I'd like us to make a pipe flaring tool for plumbers and refrigeration fitters: a hand tool that spreads the end of soft copper or aluminium tube into a 45° flare for SAE J533 fittings. It has to do 3/16, 1/4, 5/16, 3/8, 7/16, 1/2 and 5/8 inch tube, with walls up to 0.89 mm (0.71 mm on the 3/16). The other end of the pipe is often already connected, so the tool has to come off a finished flare without needing a free end. Our customers lose small things, so please no loose bits that belong to one size. And the inside of the flare must come out smooth, because a scored one leaks.

Nobody should have to pull harder than 100 N with each hand, even on the biggest tube. Somebody will pull that hard on the wrong size too, and then nothing may bend for good. It gets carried up ladders all day, so aim for 750 g, and nothing longer than 220 mm when it's packed, to suit the usual bag pocket. It lives in damp vans and gets dropped on concrete.

We'd sell about 20,000 a year at around €40 in the shop, which leaves us about €14 to make and pack one. We're an ordinary hand tool firm, with lathes, mills, drills, presses, grinding and a furnace. Within an hour's drive there are foundries, platers, sheet metal and plastics moulders, forges, spring and wire makers, paint shops, cold headers and steel stockists, so pick whatever suits.

## Design

**What the hands and the tube ask for**

The hardest flare is 5/8 inch with a 0.89 mm wall. I estimate 4 kN of thrust, still to be tested.

Two hands pulling 100 N at the ends of a 127 mm handle give 12.7 N·m. I size for 14 N·m. With an M14 × 1.5 screw and friction of 0.15, each newton of thrust takes about 1.64 N·mm (1.37 in the thread, 0.27 at the tip), so 14 N·m gives 8.5 kN. This can happen over any hole.

A connected pipe can't be drawn out past its flare, so the grip must split along the tube.

**Choosing the layout**

| Question | Option | Verdict |
|---|---|---|
| Seven sizes | Loose die pairs in a holder | Fourteen small parts to lose |
| | Two short split bars, four and three sizes | Four bolts and nuts instead of two |
| | One split bar with seven holes | Chosen: 185 mm overall, inside 220 mm |
| Closing the bars | Fixed hinge, one nut | 1.9 kN at the nut becomes 16 kN on a 1/2 inch tube beside the hinge (129.5/15.5), but 2.2 kN on a 5/8 |
| | A nut at each end | Chosen |
| Frame for the screw | Closed stirrup, slid on from the end | Must pass nuts standing 27 mm off the bar: a 57 mm opening |
| | Yoke that drops on and twists to lock | Chosen: 31.5 mm opening |
| Cone | Fixed to the screw | Rubs the flare: 7.1 N·m there (0.15 × 4 kN × 8.4 mm / sin 45°) and 5.5 in the thread take about 99 N a hand |
| | Swivelling on a ball | Chosen |

**Holding the tube without crushing it**

Each bar is 15 mm wide and 14 mm high. The short one is 144.5 mm long; the long one is 171 mm, and its extra 26.5 mm is the grip. Seats on the same face are at least 2.9 mm apart.

Closed bores are 0.24 to 0.28 mm under tube size. Seven or eight ridges at 1 mm pitch turn their flat sides to the seat, against the thrust. The last 4.5 mm of each hole is 0.6 mm wider, so the clamping force stays on the ridges.

Finger torque of 3 N·m on an M8 bolt gives about 1.9 kN (3 / (0.2 × 0.008)). A 45° cone at 4 kN spreads the bars with about 4/π = 1.3 kN, which the two bolts hold. The short bar's split face is set back 0.3 mm from the 7/16 and 3/16 holes outward, so the ends don't meet as the bars bow round a tube.

The bolts swing on 4 mm rivets: 1.9 kN over two sections of 12.6 mm² is 75 MPa, and the 2.9 kN of a full pull with a well-greased thread is 115 MPa. One bolt stays in the long bar as the hinge. The other swings out of an open slot after two turns of its nut, so neither nut has to come off.

**Hooking under the bars**

The yoke passes the 30 mm pair with 1.5 mm to spare. A 35° clockwise twist brings slanted recesses round the bars, and shoulders hook underneath. Screw friction turns it the same way, so it stays locked.

Each shoulder bears on a land of about 12 mm², 8 to 16 mm along the bar from the cone. At full pull that is 4,250/12 = about 350 MPa, or 5,150/12 = about 430 MPa with a well-greased thread. Toughened C45 of this thickness yields at about 430 MPa too, so the lands must be hardened before release. The rest is relieved by 0.5 mm, which keeps the pull on the thick root of the short bar's slots at the end holes.

The 1/2 inch hole is only 15.5 mm from the hinge bolt, and from the top the twist would carry a foot into the hinge nut. Its seat is therefore on the underside, and the bars are turned over. Moving the hinge out instead would lengthen both bars by about 20 mm and add some 65 g.

**Pushing without scoring**

The cone is 22.5 mm across, over a largest seat of 19.6 mm. It stands still while the screw turns on a 6 mm ball. A snap ring lifts it with the screw, and its tip rises about 5 mm above the bars, clear of the tube. The screw's weakest section under thrust is the 8.2 mm ring groove: 8,500/52.8 = 161 MPa, or 10,300/52.8 = 195 MPa when well greased.

**Making 20,000 a year for €14**

A yoke milled from a 25 × 64 × 70 mm block starts at 880 g and ends at about 260 g. Grey iron is too brittle to be dropped. A forging wins on both counts.

| Piece | Material | Process | What it asks of the shape |
|---|---|---|---|
| Short and long bar | 42CrMo4 | Drawn bar, milled, hardened, chromed | Holes cut from the split face, so any two bars pair; sharp 0.3 mm split edges |
| Yoke | C45 | Drop forged, milled, tapped, toughened, lands hardened, painted red | Parting in the arch's middle plane; 3° draft outside, 10° on the window's sides |
| Feed screw | 42CrMo4 | Cold formed; thread and groove cut; cross-drilled, hardened, blackened | Steps that only grow from the stem to the thread |
| Cone | 42CrMo4 | Turned, hardened, point ground, blackened | Blunt tip; a socket that ends in a drill point |
| Handle | 42CrMo4 | Toughened rod, blackened, ends pinched | Pinch wider than the cross hole |
| Swing bolt (2) | 23MnB4 | Cold headed, thread rolled, drilled, hardened, chromed | Ball head with two flats |
| Pivot pin (2) | 23MnB4 | Cold headed, chromed, riveted | Left soft enough to spread |
| Wing nut (2) | C45 | Drop forged, faced, tapped, chromed | Wings in the parting plane |

The 6 mm ball and the DIN 7993 B10 snap ring are bought.

**Putting it together**

1. Lay the bolts' eyes in the short bar's slots, drop in the pins and rivet them flush.
2. Add the long bar and the wing nuts.
3. Run the greased screw down through the yoke. Fit the ring on its stem, put the ball in the cone, and push the cone on until the ring snaps out.
4. Pass the handle through the head and pinch its ends.
5. Drop the yoke over the bars and twist it.

**Check against the brief**

| Target | Verdict |
|---|---|
| Seven sizes, SAE 45° flares | Met in geometry; 1/2 inch needs the bars turned over. Flares to be tested on tube |
| Comes off a connected pipe | Met: the bars open sideways |
| No loose bits for one size | Met; the tool is two units, bars and yoke |
| Smooth flare | To be tested; the cone doesn't turn on the tube |
| 100 N a hand | Met by estimate at the handle: 6.6 N·m / 0.127 m = 52 N at its ends. Not shown at the nuts: 3 / (2 × 0.015) = 100 N on each wing for their 3 N·m leaves nothing to spare, so it must be found whether less torque holds the tube. The wings take the fingers 15 mm from the bolt's axis, as 12 mm would need 125 N, and clear the twisting yoke by about 1 mm; to be tested with the 4 kN estimate |
| Nothing bends at that pull | To be tested; with a greased thread I estimate up to 960 MPa in the short bar, under its yield of about 1,100, see below. The yoke's lands have no margin until they are hardened |
| 750 g | Missed: about 870 g, of which the bars are about 400 g (51 cm³). The short bar has no steel to spare and the yoke would have to lose nearly half, so before the yoke's dies are cut the buyer must be asked whether about 870 g will do |
| 220 mm packed | Met: 185 mm, over the latch nut's wing |
| Damp | To be tested; the blackened pieces need oil, and if they still rust they must be chromed like the bars |
| Drops on concrete | To be tested |
| €14 to make | Not costed; quotes for every piece must be added up before any dies are ordered. The forged yoke, headed bolts and pins, drawn bar and bought ring and ball serve it |

Weak spots, of which the first two stay open until tested at full pull:
- At full pull over the 1/2 inch hole, cheeks of 2.9 mm beside the short bar's slot would see an estimated 750 to 1,020 MPa at its root, against a yield of about 1,100. A well-greased thread gives more thrust for the same pull: at a friction of 0.12, 14 / 1.36 = 10.3 kN and up to 1,240 MPa. So the short bar's slots are only 7.4 mm wide, just over the bolts' 7.1 mm shanks, and leave cheeks of 3.3 mm. Bending stress falls with the square of the thickness, to 580 to 790 MPa, or up to 1,240 × (2.9/3.3)² = 960 MPa with the greased thread. The full pull over this hole is the first thing to test.
- At full pull over the end holes, the nearer bolt's share of the spreading force is 2.3 to 2.4 kN, or 2.8 to 2.9 kN with a well-greased thread, above its 1.9 kN preload, so the split may open slightly. It must close again afterwards, or whatever has bent must be made stronger: more preload would take over 100 N on each wing.
- At the end holes the yoke is locked further in and slid over the tube.

design.py (build123d, millimetres) builds the pieces and their assembly, and ends with product, the parts list, where each made piece names the folder of its shop programs. Its other words: bodies: what moves as one, the first standing still; joins: how the copies of a body hold; joints: a tree, each at 0 in the pose drawn; after: joints that move first; holds_by: the pair that keeps a setting, or hand, or load; flexible: thin and springy; stops: copies that meet at the end of a range; order: each copy with the way it comes from, and how far; show: about six seconds of the product at work; stands: false if it is held, hung or bolted down; set: formed after fitting; comes_out: pulls right out; yearly: how many are made in a year; spec: the ratings, loads, sizes and flows of such a product; turn: leaves its place by turning.

FILE: design.py
"""Seven-hole 45 degree tube flaring tool: a split clamping bar and a twist-lock yoke with a swivel cone."""
from math import acos, cos, degrees, radians, sin, tan

from build123d import *


# Bars, of drawn stock. x runs from the 3/8 inch hole, y from the split, z from the middle of the bar.
BAR_WIDTH, BAR_HEIGHT, BAR_EDGE = 15, 14, 1
SPLIT_EDGE = 0.3  # the stock's own corner: the flare seats run almost unbroken across the split
GRIP_END, HINGE_END, LATCH_END = -87.5, -61, 83.5
END_CORNER, END_BEVEL = 1.5, 1.2
SLOT_WIDTH, SLOT_DEPTH, PIN_FROM_END = 8.2, 15, 7.5
# The short bar's slots pass only the bolts' eyes and shanks, and end in a cross hole of their own width: both thicken the cheeks where the yoke pulls
FORK_WIDTH, FORK_DEPTH = 7.4, 10.6
HINGE_X, LATCH_X, PIN_Y = HINGE_END + PIN_FROM_END, LATCH_END - PIN_FROM_END, BAR_WIDTH / 2
PIN_D, PIN_HOLE, PIN_HEAD_D = 4, 4.1, 4.8  # a smooth rivet, set flush in both cheeks
# Inch tube: place, bore across the ridges (about 0.25 under the tube), mouth of the SAE J533 45 degree flare seat, and its face (1: top)
DIES = {
    "1/2": (-38, 12.45, 16, -1),  # flared with the bars turned over, so that the yoke twists away from the hinge nut
    "7/16": (-16, 10.85, 14, 1),
    "3/8": (0, 9.25, 12.2, 1),
    "5/16": (15, 7.7, 10.2, 1),
    "1/4": (28, 6.1, 8.2, 1),
    "3/16": (39, 4.5, 6.2, 1),
    "5/8": (57, 15.6, 19.6, 1),
}
GROOVE_PITCH, GROOVE_DEPTH, LAND = 1, 0.8, 0.2  # 45 degree saw teeth
GRIP_LENGTH, BACK_EASE = 9.5, 0.6  # beyond this depth each hole is wider and clears its tube, so that the ridges take the clamping force
BACK_MOUTH = 14.4  # on top, where its tube goes in, the 1/2 inch hole is only chamfered and grooved
# The short bar's split face is set back from these holes outward, so that the ends don't meet as the bars bow round a tube
SPLIT_RELIEF, RELIEF_FROM = 0.3, (DIES["7/16"][0], DIES["3/16"][0])

# Swing bolts and wing nuts, M8
BOLT_D, BOLT_PITCH, BOLT_LENGTH, BOLT_THREAD, BOLT_POINT = 8, 1.25, 34, 20, 0.8
BOLT_SHANK = 7.1  # the blank of the rolled 6g thread
EYE_D, EYE_THICK, EYE_HOLE = 10, 7.2, 4.2
NUT_BASE_D, NUT_TOP_D, NUT_HEIGHT, NUT_EDGE, NUT_MOUTH = 17.5, 13, 12.5, 1.5, 8.6
NUT_STOCK, NUT_CROWN = 0.8, 1.5  # on the forging, faced and drilled away
WING_THICK, WING_EDGE = 3.6, 1.7
WING_ROOT, WING_ROOT_R, WING_TIP, WING_TIP_R = (6, 4.5), 2.5, (15, 21), 6.3

# Yoke. x runs through its thickness, y from leg to leg, z from the soles; the dies part at x = 0.
YOKE_WIDTH, ARCH_TOP, ARCH_R, SOLE_R = 64, 68, 14, 2.5
WINDOW_WIDTH, WINDOW_TOP, WINDOW_R = 31.5, 49.5, 7
WEB_X, BEAD_X, HOOK_X, HEEL_X = 4.5, 6.5, 11.5, 7  # faces of the web, the bead and both sides of a foot
BEAD_CREST, BEAD_TOE = 3.4, 4.8
FOOT_HEIGHT, FOOT_SLOPE, FOOT_BLEND = 34, 20, 1.8
BOSS_TOP, BOSS_TOP_D, BOSS_LOW_D, BOSS_BLEND, BOSS_MOUTH = 70, 25, 21, 4, 15.5
PAD_WIDTH, PAD_SLOPE, PAD_R = 29, 55, 2
YOKE_EDGE, WINDOW_DRAFT = 1.5, 10
OUTER_DRAFT = 3  # leaves a faint crown along the parting
LOCK_ANGLE, RECESS_WIDTH = 35, 2 * BAR_WIDTH + 0.4  # the recess walls stop the clockwise twist against the bars
SHOULDER_Z, RECESS_HEIGHT = 7, 19  # the shoulders hook under the bars and take the flaring thrust
# Each shoulder bears only on a land next to the cone, so that at the end holes it pulls on the thick root of a cheek; the rest is relieved
SHOULDER_RELIEF, RELIEF_X, RELIEF_Y, RELIEF_R = 0.5, 22, 1, 14

# Feed screw, ISO M14 x 1.5, right-handed; z runs from the stem's end
FEED_D, FEED_PITCH, HEAD_D, HEAD_EDGE = 14, 1.5, 13, 0.6
CREST_D, THREAD_DEPTH, THREAD_ROOT = 13.9, 0.92, 0.3  # class 6g, pitch diameter 12.94; the depth counts from the nominal size
THREAD_START, THREAD_TURNS = 11, 24
CREST_END, HEAD_START, SCREW_LENGTH = 46.5, 47.5, 59.5
CROSS_Z, CROSS_D, CROSS_MOUTH = 52, 7.2, 8.6
STEM_D = 9.8
RING_Z, RING_WIRE, RING_D, RING_GAP = 3, 0.8, 10.8, 4  # DIN 7993 B snap ring for a 10 mm bore
RING_GROOVE_WIDTH, STEM_GROOVE_D = 1.3, 8.2  # takes the whole wire as the cone goes on; its end play leaves the thrust to the ball
BALL_D, CUP_DEPTH, SEAT_ANGLE = 6, 1.3, 118  # the greased thrust ball lies in a cup in the stem and runs in the socket's drill point

# Cone, 90 degrees included; z runs from the apex
CONE_D, CONE_HEIGHT, CONE_EDGE, CONE_TIP_D = 22.5, 23.2, 0.7, 1.2
SOCKET_D, SOCKET_MOUTH = 10, 11.8
STEM_Z = 16  # the stem's end in the socket

# Handle
HANDLE_D, HANDLE_LENGTH, HANDLE_EDGE = 7, 127, 0.5
PINCH_FROM_END, PINCH_LENGTH, PINCH_WIDTH, PINCH_THICK, PUNCH_R = 6.5, 11, 8.5, 4.8, 6

BAR_Z = NUT_BASE_D / 2
YOKE_TWIST, HINGE_NUT_TILT, LATCH_NUT_TILT = 12, -8, 1
HANDLE_TURN, HANDLE_ROLL, HANDLE_SHIFT = 9, 30, 1.5

ON_BASE = (Align.CENTER, Align.CENTER, Align.MIN)
SEAT_SLOPE = tan(radians(90 - SEAT_ANGLE / 2))
BALL_LIFT = BALL_D / 2 / sin(radians(SEAT_ANGLE / 2))  # from a seat's apex to the ball's centre
BALL_Z = STEM_Z + CUP_DEPTH - BALL_D / 2
SOCKET_APEX = BALL_Z - BALL_LIFT


def bores(face):
    """The holes as seen from one face: size, place, diameter, depth, and the mouth of those that are ridged."""
    for size, (x, bore, mouth, seat) in DIES.items():
        if seat == face:
            yield size, x, bore, GRIP_LENGTH, mouth
        else:
            yield size, x, bore + BACK_EASE, BAR_HEIGHT - GRIP_LENGTH, BACK_MOUTH if face > 0 else None


def groove_depths(bore, depth, mouth):
    """How deep the flat side of each groove lies. A short plain throat stays under the seat."""
    count = int((depth - LAND - (mouth - bore) / 2) / GROOVE_PITCH)
    return [depth - LAND - k * GROOVE_PITCH for k in reversed(range(count))]


def ridged_hole(bore, depth, mouth):
    """A 90 degree seat at z = 0 and the bore under it. Every ridge turns its flat side to the seat, against the cone's thrust."""
    r = bore / 2
    teeth = [point for z in groove_depths(bore, depth, mouth) for point in ((r, GROOVE_DEPTH - z), (r + GROOVE_DEPTH, -z), (r, -z))]
    with BuildPart() as hole:
        with BuildSketch(Plane.XZ):
            Polygon((0, 0), (mouth / 2, 0), (r, r - mouth / 2), *teeth, (r, -depth), (0, -depth), align=None)
        revolve(axis=Axis.Z)
    return hole.part


def bar_blank(start, side):
    """A bevelled bar on one side of the split, with its seven ridged half holes."""
    middle, length = ((start + LATCH_END) / 2, side * BAR_WIDTH / 2), LATCH_END - start
    with BuildPart() as bar:
        with BuildSketch() as plan:
            with Locations(middle):
                Rectangle(length, 2 * BAR_WIDTH)
            chamfer(plan.vertices(), BAR_WIDTH / 2 + END_CORNER)
        extrude(amount=BAR_HEIGHT / 2, both=True)
        chamfer(bar.edges().filter_by(Axis.Z, reverse=True), END_BEVEL)
        with BuildSketch(Plane.YZ.offset(start)) as section:
            with Locations((side * BAR_WIDTH / 2, 0)):
                Rectangle(BAR_WIDTH, BAR_HEIGHT)
            for y, radius in ((0, SPLIT_EDGE), (side * BAR_WIDTH, BAR_EDGE)):
                fillet(section.vertices().filter_by_position(Axis.X, y - 0.1, y + 0.1), radius)
        extrude(amount=length, mode=Mode.INTERSECT)
        for face in (1, -1):
            for _, x, bore, depth, mouth in bores(face):
                with Locations(Location((x, 0, face * BAR_HEIGHT / 2), (90 - 90 * face, 0, -90 * side * face))):
                    if mouth:
                        add(ridged_hole(bore, depth, mouth), mode=Mode.SUBTRACT)
                    else:
                        Hole(bore / 2, depth)
    return bar.part


def make_long_bar():
    with BuildPart() as bar:
        add(bar_blank(GRIP_END, -1))
        with Locations((LATCH_END, 0)):
            Box(2 * SLOT_DEPTH, 3 * BAR_WIDTH, SLOT_WIDTH, mode=Mode.SUBTRACT)
        with Locations(Location((HINGE_X, -BAR_WIDTH, 0), (90, 0, 0))):
            Hole(SLOT_WIDTH / 2)
    return bar.part


def make_short_bar():
    with BuildPart() as bar:
        add(bar_blank(HINGE_END, 1))
        with BuildSketch(Plane.XZ):
            with Locations((HINGE_END, 0), (LATCH_END, 0)):
                SlotCenterToCenter(2 * FORK_DEPTH, FORK_WIDTH)
        extrude(amount=-BAR_WIDTH, mode=Mode.SUBTRACT)
        for start, end in zip(RELIEF_FROM, (HINGE_END, LATCH_END)):
            with Locations(((start + end) / 2, 0)):
                Box(abs(end - start), 2 * SPLIT_RELIEF, BAR_HEIGHT, mode=Mode.SUBTRACT)
        with Locations((HINGE_X, PIN_Y), (LATCH_X, PIN_Y)):
            with Locations((0, 0, BAR_HEIGHT / 2), Location((0, 0, -BAR_HEIGHT / 2), (180, 0, 0))):
                CounterSinkHole(PIN_HOLE / 2, PIN_HEAD_D / 2, BAR_HEIGHT / 2, 90)
    return bar.part


def make_pivot_pin():
    """As riveted: the upper head is cold formed, the lower one is spread after fitting."""
    with BuildPart() as pin:
        with BuildSketch(Plane.XZ):
            shank, head = PIN_D / 2, PIN_HEAD_D / 2
            Polygon((0, 0), (head, 0), (shank, head - shank), (shank, BAR_HEIGHT - (head - shank)), (head, BAR_HEIGHT), (0, BAR_HEIGHT), align=None)
        revolve(axis=Axis.Z)
    return pin.part


def make_swing_bolt():
    """The tip stands at z = 0, and the eye's hole runs along y."""
    with BuildPart() as bolt:
        with Locations((0, 0, BOLT_LENGTH)):
            Sphere(EYE_D / 2)
            Box(2 * EYE_D, EYE_THICK, 2 * EYE_D, mode=Mode.INTERSECT)
        Cylinder(BOLT_SHANK / 2, BOLT_LENGTH, align=ON_BASE)
        Cylinder(BOLT_D / 2, BOLT_THREAD, align=ON_BASE)
        chamfer(bolt.edges().sort_by(Axis.Z)[0], BOLT_POINT)
        with Locations(Location((0, 0, BOLT_LENGTH), (90, 0, 0))):
            Hole(EYE_HOLE / 2)
    return bolt.part


def wing_nut_forging():
    """The wings lie in the parting, y = 0. Both ends of the hub are crowned for draft; below z = 0 is stock."""
    with BuildPart() as nut:
        with BuildSketch(Plane.XZ):
            with BuildLine():
                root, tip = Vector(WING_ROOT), Vector(WING_TIP)
                way = (tip - root).normalized()
                spread = degrees(acos((WING_ROOT_R - WING_TIP_R) / (tip - root).length))
                inner, outer = way.rotate(Axis.Z, spread), way.rotate(Axis.Z, -spread)
                for out in (inner, outer):
                    Line(root + out * WING_ROOT_R, tip + out * WING_TIP_R)
                for centre, radius, end in ((root, WING_ROOT_R, -way), (tip, WING_TIP_R, way)):
                    ThreePointArc([centre + out * radius for out in (inner, end, outer)])
            make_face()
        extrude(amount=WING_THICK / 2, both=True)
        fillet(nut.edges().filter_by(Axis.Y, reverse=True), WING_EDGE)
        mirror(about=Plane.YZ)
        with BuildSketch(Plane.YZ) as hub:
            Polygon((0, -2 * NUT_STOCK), (NUT_BASE_D / 2 - NUT_EDGE, -NUT_STOCK), (NUT_BASE_D / 2, NUT_STOCK), (NUT_TOP_D / 2, NUT_HEIGHT),
                    (0, NUT_HEIGHT + NUT_CROWN), align=None)
            fillet(hub.vertices().group_by(Axis.X)[-1] + hub.vertices().group_by(Axis.X)[1], NUT_EDGE)
        revolve(axis=Axis.Z)
    return nut.part


def make_wing_nut():
    with BuildPart() as nut:
        add(wing_nut_forging())
        split(bisect_by=Plane.XY)
        with Locations(Rot(180, 0, 0)):
            CounterSinkHole(BOLT_D / 2, NUT_MOUTH / 2, NUT_HEIGHT + NUT_CROWN, 90)
    return nut.part


def is_rim(edge, part):
    """True where one of the drafted walls meets a face of the yoke."""
    leans = sorted(face.normal_at(edge @ 0.5).X for face in part.faces() if edge in face.edges())
    return len(leans) == 2 and 0 < leans[0] < 0.2 < leans[1]


def yoke_forging():
    """What one die forms (web, feet, boss and bead, within the drafted outline), and the same turned half round."""
    with BuildPart() as outline:
        with BuildSketch(Plane.YZ) as arch:
            Rectangle(YOKE_WIDTH, ARCH_TOP, align=(Align.CENTER, Align.MIN))
            fillet(arch.vertices().group_by(Axis.Y)[-1], ARCH_R)
            fillet(arch.vertices().group_by(Axis.Y)[0], SOLE_R)
            with Locations((0, ARCH_TOP)):
                Trapezoid(PAD_WIDTH, BOSS_TOP - ARCH_TOP, PAD_SLOPE, align=(Align.CENTER, Align.MIN))
            fillet([v for v in arch.vertices() if abs(v.X) < WINDOW_WIDTH / 2], PAD_R)
        extrude(amount=BOSS_TOP_D, taper=OUTER_DRAFT)
        for x in (0, BOSS_TOP_D):
            with BuildSketch(Plane.YZ.offset(x)) as window:
                Rectangle(WINDOW_WIDTH + 2 * x * tan(radians(WINDOW_DRAFT)), 2 * (WINDOW_TOP + x * tan(radians(OUTER_DRAFT))))
                fillet(window.vertices().group_by(Axis.Y)[-1], WINDOW_R)
        loft(ruled=True, mode=Mode.SUBTRACT)
    with BuildPart() as half:
        for side, foot in ((1, HOOK_X), (-1, HEEL_X)):
            with BuildSketch(Plane.XZ) as leg:
                step = FOOT_HEIGHT + (foot - WEB_X) * tan(radians(FOOT_SLOPE))
                Polygon((0, -5), (foot, -5), (foot, FOOT_HEIGHT), (WEB_X, step), (WEB_X, BOSS_TOP + 5), (0, BOSS_TOP + 5), align=None)
                fillet(leg.vertices().filter_by_position(Axis.Y, 0, BOSS_TOP), FOOT_BLEND)
            extrude(amount=-side * YOKE_WIDTH)
        with Locations((0, 0, WINDOW_TOP - 1)):
            Cone(BOSS_LOW_D / 2, BOSS_TOP_D / 2, BOSS_TOP - WINDOW_TOP + 2, 180, rotation=(0, 0, -90), align=(None, None, Align.MIN))
        fillet(half.edges().filter_by(GeomType.HYPERBOLA), BOSS_BLEND)
        y, z = WINDOW_WIDTH / 2, FOOT_HEIGHT - 3
        with BuildLine(Plane.YZ):
            FilletPolyline((y, z), (y, WINDOW_TOP), (-y, WINDOW_TOP), (-y, z), radius=WINDOW_R)
        with BuildSketch(Plane.XY.offset(z)) as bead:
            Polygon((1, y - 1), (BEAD_X, y - 1), (BEAD_X, y + BEAD_CREST), (WEB_X - 0.1, y + BEAD_TOE), (WEB_X - 0.1, y + 7), (1, y + 7), align=None)
            fillet(bead.vertices().filter_by_position(Axis.Y, y, y + 6), YOKE_EDGE)
        sweep()
        add(outline.part, mode=Mode.INTERSECT)
        fillet([edge for edge in half.edges() if is_rim(edge, half.part)], YOKE_EDGE)
        add(half.part, rotation=(0, 0, 180))
    return half.part


def make_yoke():
    with BuildPart() as yoke:
        add(yoke_forging())
        with Locations((0, 0, BOSS_TOP)):
            CounterSinkHole(FEED_D / 2, BOSS_MOUTH / 2, BOSS_TOP - FOOT_HEIGHT, 90)
        with Locations(Location((0, 0, SHOULDER_Z), (0, 0, LOCK_ANGLE))):
            Box(2 * YOKE_WIDTH, RECESS_WIDTH, RECESS_HEIGHT, align=ON_BASE, mode=Mode.SUBTRACT)
        with BuildSketch(Plane.XY.offset(SHOULDER_Z).rotated((0, 0, LOCK_ANGLE))):
            with PolarLocations(0, 2):
                with Locations((RELIEF_X + RELIEF_R, RELIEF_Y)):
                    SlotCenterToCenter(2 * RELIEF_R, 2 * RELIEF_R)
        extrude(amount=-SHOULDER_RELIEF, mode=Mode.SUBTRACT)
    return yoke.part


def thread_turn():
    """One turn of the feed thread's 60 degree groove."""
    root, depth = FEED_D / 2 - THREAD_DEPTH, THREAD_DEPTH + 0.05
    with BuildPart() as turn:
        with BuildLine():
            Helix(FEED_PITCH, FEED_PITCH, root)
        with BuildSketch(Plane.XZ):
            with Locations((root, 0)):
                Trapezoid(THREAD_ROOT + 2 * depth * tan(radians(30)), depth, 60, rotation=90, align=(Align.CENTER, Align.MAX))
        sweep(is_frenet=True)
    return turn.part


def make_feed_screw():
    with BuildPart() as screw:
        with BuildSketch(Plane.XZ) as profile:
            stem, crest, head = STEM_D / 2, CREST_D / 2, HEAD_D / 2
            Polygon((0, 0), (stem, 0), (stem, THREAD_START), (crest, THREAD_START + crest - stem),
                    (crest, CREST_END), (head, HEAD_START), (head, SCREW_LENGTH), (0, SCREW_LENGTH), align=None)
            chamfer([v for v in profile.vertices() if (v.X, v.Y) in ((stem, 0), (head, SCREW_LENGTH))], HEAD_EDGE)
            with Locations((STEM_GROOVE_D / 2, RING_Z)):
                Rectangle(stem, RING_GROOVE_WIDTH, align=(Align.MIN, Align.CENTER), mode=Mode.SUBTRACT)
            with Locations((0, CUP_DEPTH - BALL_D / 2)):
                Circle(BALL_D / 2, mode=Mode.SUBTRACT)
        revolve(axis=Axis.Z)
        with Locations([(0, 0, THREAD_START + k * FEED_PITCH) for k in range(THREAD_TURNS)]):
            add(thread_turn(), mode=Mode.SUBTRACT)
        with Locations([Location((0, -way * HEAD_D / 2, CROSS_Z), (90 * way, 0, 0)) for way in (1, -1)]):
            CounterSinkHole(CROSS_D / 2, CROSS_MOUTH / 2, HEAD_D / 2, 90)
    return screw.part


def make_cone():
    with BuildPart() as cone:
        with BuildSketch(Plane.XZ) as profile:
            tip, body, socket, mouth = CONE_TIP_D / 2, CONE_D / 2, SOCKET_D / 2, SOCKET_MOUTH / 2
            Polygon((0, tip), (tip, tip), (body, body), (body, CONE_HEIGHT - CONE_EDGE), (body - CONE_EDGE, CONE_HEIGHT), (mouth, CONE_HEIGHT),
                    (socket, CONE_HEIGHT - (mouth - socket)), (socket, SOCKET_APEX + socket * SEAT_SLOPE), (0, SOCKET_APEX), align=None)
            with Locations((0, STEM_Z + RING_Z)):
                Rectangle(RING_D, RING_GROOVE_WIDTH, mode=Mode.SUBTRACT)
        revolve(axis=Axis.Z)
    return cone.part


def make_snap_ring():
    with BuildPart() as ring:
        Torus((RING_D - RING_WIRE) / 2, RING_WIRE / 2)
        with Locations((RING_D / 2, 0)):
            Box(RING_D / 2, RING_GAP, RING_D, mode=Mode.SUBTRACT)
    return ring.part


def make_thrust_ball():
    with BuildPart() as ball:
        Sphere(BALL_D / 2)
    return ball.part


def handle_blank():
    with BuildPart() as rod:
        Cylinder(HANDLE_D / 2, HANDLE_LENGTH)
        chamfer(rod.edges().filter_by(GeomType.CIRCLE), HANDLE_EDGE)
    return rod.part


def make_handle():
    """Two round punches dent each end, and the rod swells between them to more than the cross hole."""
    with BuildPart() as handle:
        add(handle_blank())
        for z in (HANDLE_LENGTH / 2 - PINCH_FROM_END, PINCH_FROM_END - HANDLE_LENGTH / 2):
            for along, width in ((-0.5, HANDLE_D - 0.2), (0, PINCH_WIDTH), (0.5, HANDLE_D - 0.2)):
                with BuildSketch(Plane.XY.offset(z + along * PINCH_LENGTH)):
                    Ellipse(width / 2, HANDLE_D / 2 - 0.2)
            loft()
            with Locations([(0, side * (PINCH_THICK / 2 + PUNCH_R), z) for side in (1, -1)]):
                Cylinder(PUNCH_R, 2 * HANDLE_D, rotation=(0, 90, 0), mode=Mode.SUBTRACT)
    return handle.part


APEX_Z = BAR_Z + BAR_HEIGHT / 2 - DIES["3/8"][2] / 2
SCREW_Z = APEX_Z + STEM_Z

if __name__ == "__main__":
    swing_bolt, wing_nut, pivot_pin = make_swing_bolt(), make_wing_nut(), make_pivot_pin()
    assembly = Compound(children=[
        Pos(0, 0, BAR_Z) * make_short_bar(),  # Short bar-1
        Pos(0, 0, BAR_Z) * make_long_bar(),  # Long bar-1
        *[Pos(x, PIN_Y, BAR_Z - BAR_HEIGHT / 2) * pivot_pin for x in (HINGE_X, LATCH_X)],  # Pivot pin
        *[Location((x, PIN_Y - BOLT_LENGTH, BAR_Z), (-90, 0, 0)) * swing_bolt for x in (HINGE_X, LATCH_X)],  # Swing bolt
        Location((HINGE_X, -BAR_WIDTH, BAR_Z), (90, 0, -HINGE_NUT_TILT)) * wing_nut,  # Wing nut-1
        Location((LATCH_X, -BAR_WIDTH, BAR_Z), (90, 0, -LATCH_NUT_TILT)) * wing_nut,  # Wing nut-2
        Rot(0, 0, -YOKE_TWIST) * make_yoke(),  # Yoke-1
        Location((0, 0, SCREW_Z), (0, 0, 180 - HANDLE_TURN)) * make_feed_screw(),  # Feed screw-1
        Pos(0, 0, SCREW_Z + RING_Z) * make_snap_ring(),  # Snap ring-1
        Pos(0, 0, APEX_Z + BALL_Z) * make_thrust_ball(),  # Thrust ball-1
        Pos(0, 0, APEX_Z) * make_cone(),  # Cone-1
        Location((0, 0, SCREW_Z + CROSS_Z), (0, 0, -HANDLE_TURN)) * Location((0, -HANDLE_SHIFT, 0), (90, 0, -HANDLE_ROLL)) * make_handle(),  # Handle-1
    ])

NUT_SLACK = 720  # two turns back
SLACK = NUT_SLACK / 360 * BOLT_PITCH
FEED_BACK = (WINDOW_TOP - 0.2 - APEX_Z - CONE_HEIGHT) / FEED_PITCH * 360
NUT_OFF = (BOLT_LENGTH - PIN_Y - BAR_WIDTH) / BOLT_PITCH * 360 + 180

LOCK_DROP = SHOULDER_Z - (BAR_Z - BAR_HEIGHT / 2)  # brings the shoulders level with the bars' underside
FULL_DROP, LIFT_OFF = LOCK_DROP + 2, 32
BACK_TWIST = 13  # past square, until the heels meet the bars
HANDLE_SLIDE = 46.5
UP, FRONT = [0, 0, 1], [0, -1, 0]
handle_way = [sin(radians(HANDLE_TURN)), cos(radians(HANDLE_TURN)), 0]


def thread(male, d, pitch, start, end):
    return [{"male": male, "d": d, "pitch": pitch, "from": [0, 0, start], "to": [0, 0, end]}]


product = {
    "name": "Seven-hole tube flaring tool",
    "yearly": 20000,

    "pieces": {
        "Short bar": {"folder": "short_bar", "material": "alloy steel 42CrMo4", "finish": "chrome"},
        "Long bar": {"folder": "long_bar", "material": "alloy steel 42CrMo4", "finish": "chrome"},
        "Pivot pin": {"folder": "pivot_pin", "material": "bolt steel 23MnB4", "finish": "chrome", "set": True},
        "Swing bolt": {"folder": "swing_bolt", "material": "bolt steel 23MnB4", "finish": "chrome", "threads": thread(True, BOLT_D, BOLT_PITCH, 0, BOLT_THREAD)},
        "Wing nut": {"folder": "wing_nut", "material": "steel C45", "finish": "chrome", "threads": thread(False, BOLT_D, BOLT_PITCH, 0, NUT_HEIGHT)},
        "Yoke": {"folder": "yoke", "material": "steel C45", "finish": "#c41e32 paint", "threads": thread(False, FEED_D, FEED_PITCH, WINDOW_TOP, BOSS_TOP)},
        "Feed screw": {"folder": "feed_screw", "material": "alloy steel 42CrMo4", "finish": "blackened steel", "threads": thread(True, FEED_D, FEED_PITCH, THREAD_START, CREST_END)},
        "Snap ring": {"bought": "DIN 7993 B10 snap ring", "material": "spring steel", "finish": "blackened steel", "flexible": True},
        "Thrust ball": {"bought": "BALL 6"},
        "Cone": {"folder": "cone", "material": "alloy steel 42CrMo4", "finish": "blackened steel"},
        "Handle": {"folder": "handle", "material": "alloy steel 42CrMo4", "finish": "blackened steel", "set": True},
    },
    "bodies": {
        "short bar": ["Short bar-1", "Pivot pin-1", "Pivot pin-2"],
        "hinge bolt": ["Swing bolt-1"], "long bar": ["Long bar-1"], "hinge nut": ["Wing nut-1"],
        "latch bolt": ["Swing bolt-2"], "latch nut": ["Wing nut-2"],
        "yoke": ["Yoke-1"], "screw": ["Feed screw-1", "Thrust ball-1"], "cone": ["Cone-1", "Snap ring-1"], "handle": ["Handle-1"],
    },
    "joins": [["Pivot pin-1", "Short bar-1", "stake"], ["Pivot pin-2", "Short bar-1", "stake"], ["Snap ring-1", "Cone-1", "snap"]],
    "joints": [
        # Off the bars the screw runs about one turn further down, to the end of its thread
        {"name": "feed", "type": "screw", "on": "yoke", "moves": "screw", "at": [0, 0, SCREW_Z], "axis": UP, "pitch": FEED_PITCH, "range": [0, FEED_BACK]},
        {"name": "swivel", "type": "hinge", "on": "screw", "moves": "cone", "at": [0, 0, SCREW_Z], "axis": UP},
        # The handle turns all round, and slides freely between its pinches
        {"name": "handle", "type": "turn-slide", "on": "screw", "moves": "handle", "at": [0, 0, SCREW_Z + CROSS_Z], "axis": handle_way,
         "range": {"slide": [HANDLE_SHIFT - HANDLE_SLIDE, HANDLE_SHIFT + HANDLE_SLIDE], "turn": [-180, 180]}},
        # The hand holds the yoke only until the screw draws its shoulders up tight; with the cone raised it also slides from hole to hole
        # It locks from the top over six holes, and from the underside over the 1/2 inch hole, whose only seat is there
        {"name": "lock", "type": "turn-slide", "on": "short bar", "moves": "yoke", "at": [0, 0, BAR_Z], "axis": UP,
         "range": {"slide": [-FULL_DROP, LIFT_OFF], "turn": [YOKE_TWIST - LOCK_ANGLE, YOKE_TWIST + BACK_TWIST]}, "comes_out": True, "holds_by": "hand",
         "after": {"feed": FULL_DROP / FEED_PITCH * 360, "lock.slide": -FULL_DROP}},
        {"name": "hinge nut", "type": "screw", "on": "hinge bolt", "moves": "hinge nut", "at": [HINGE_X, -BAR_WIDTH, BAR_Z], "axis": FRONT, "pitch": BOLT_PITCH, "range": [0, NUT_OFF], "comes_out": True},
        {"name": "latch nut", "type": "screw", "on": "latch bolt", "moves": "latch nut", "at": [LATCH_X, -BAR_WIDTH, BAR_Z], "axis": FRONT, "pitch": BOLT_PITCH, "range": [0, NUT_OFF], "comes_out": True},
        {"name": "latch", "type": "hinge", "on": "short bar", "moves": "latch bolt", "at": [LATCH_X, PIN_Y, BAR_Z], "axis": UP, "range": [-8, 201], "after": {"latch nut": NUT_SLACK}},
        # With the latch bolt out, the long bar can also roll about the hinge bolt
        {"name": "part", "type": "slide", "on": "hinge bolt", "moves": "long bar", "at": [HINGE_X, -BAR_WIDTH / 2, BAR_Z], "axis": FRONT, "range": [0, SLACK],
         "after": {"hinge nut": NUT_SLACK, "latch nut": NUT_SLACK, "lock.slide": LIFT_OFF}},
        {"name": "open", "type": "hinge", "on": "short bar", "moves": "hinge bolt", "at": [HINGE_X, PIN_Y, BAR_Z], "axis": UP, "range": [-184, 0],
         "after": {"hinge nut": NUT_SLACK, "latch nut": NUT_SLACK, "lock.slide": LIFT_OFF, "latch": 90, "part": SLACK}},
    ],
    "stops": [
        {"joint": "feed", "at": 0, "between": ["Cone-1", "Short bar-1"]},
        {"joint": "feed", "at": FEED_BACK, "between": ["Cone-1", "Yoke-1"]},
        {"joint": "lock.turn", "at": YOKE_TWIST - LOCK_ANGLE, "between": ["Yoke-1", "Short bar-1"]},
        {"joint": "part", "at": 0, "between": ["Long bar-1", "Short bar-1"]},
        {"joint": "part", "at": SLACK, "between": ["Long bar-1", "Wing nut-1"]},
    ],
    "order": [
        {"put": ["Short bar-1"]},
        {"put": ["Swing bolt-1"], "from": [-1, 0, 0], "travel": 20},
        {"put": ["Swing bolt-2"], "from": [1, 0, 0], "travel": 20},
        {"put": ["Pivot pin-1", "Pivot pin-2"], "from": UP, "travel": 20},
        {"put": ["Long bar-1"], "from": FRONT, "travel": 35},
        {"put": ["Wing nut-1", "Wing nut-2"], "from": FRONT, "travel": 20},
        {"group": "yoke", "steps": [
            {"put": ["Yoke-1"]},
            {"put": ["Feed screw-1"], "from": UP, "travel": 50},
            {"put": ["Snap ring-1"], "from": [0, 0, -1], "travel": 30},
            {"put": ["Thrust ball-1"], "from": [0, 0, -1], "travel": 30},
            {"put": ["Cone-1"], "from": [0, 0, -1], "travel": 35},
            {"put": ["Handle-1"], "from": handle_way, "travel": 80}]},
        {"put": ["@yoke"], "from": UP, "travel": 30},
    ],
    "show": [
        {"move": {"feed": 2160, "lock.slide": LIFT_OFF, "hinge nut": NUT_SLACK, "latch nut": NUT_SLACK}, "seconds": 1.5},
        {"move": {"latch": 90, "part": SLACK}, "seconds": 0.5},
        {"move": {"open": -25}, "seconds": 0.5},
        {"move": {"open": 0}, "seconds": 0.5},
        {"move": {"latch": 0, "part": 0}, "seconds": 0.5},
        {"move": {"hinge nut": 0, "latch nut": 0, "lock.slide": -LOCK_DROP}, "seconds": 1},
        {"move": {"lock.turn": YOKE_TWIST - LOCK_ANGLE}, "seconds": 0.5},
        {"move": {"feed": LOCK_DROP / FEED_PITCH * 360}, "seconds": 1.5},
    ],
    "stands": False,
    "spec": {"grams": 750, "loads": [{"on": "Cone-1", "newtons": 8500, "way": UP}, {"joint": "feed", "newton_metres": 14},
                                     {"joint": "hinge nut", "newton_metres": 3}, {"joint": "latch nut", "newton_metres": 3}]},
}
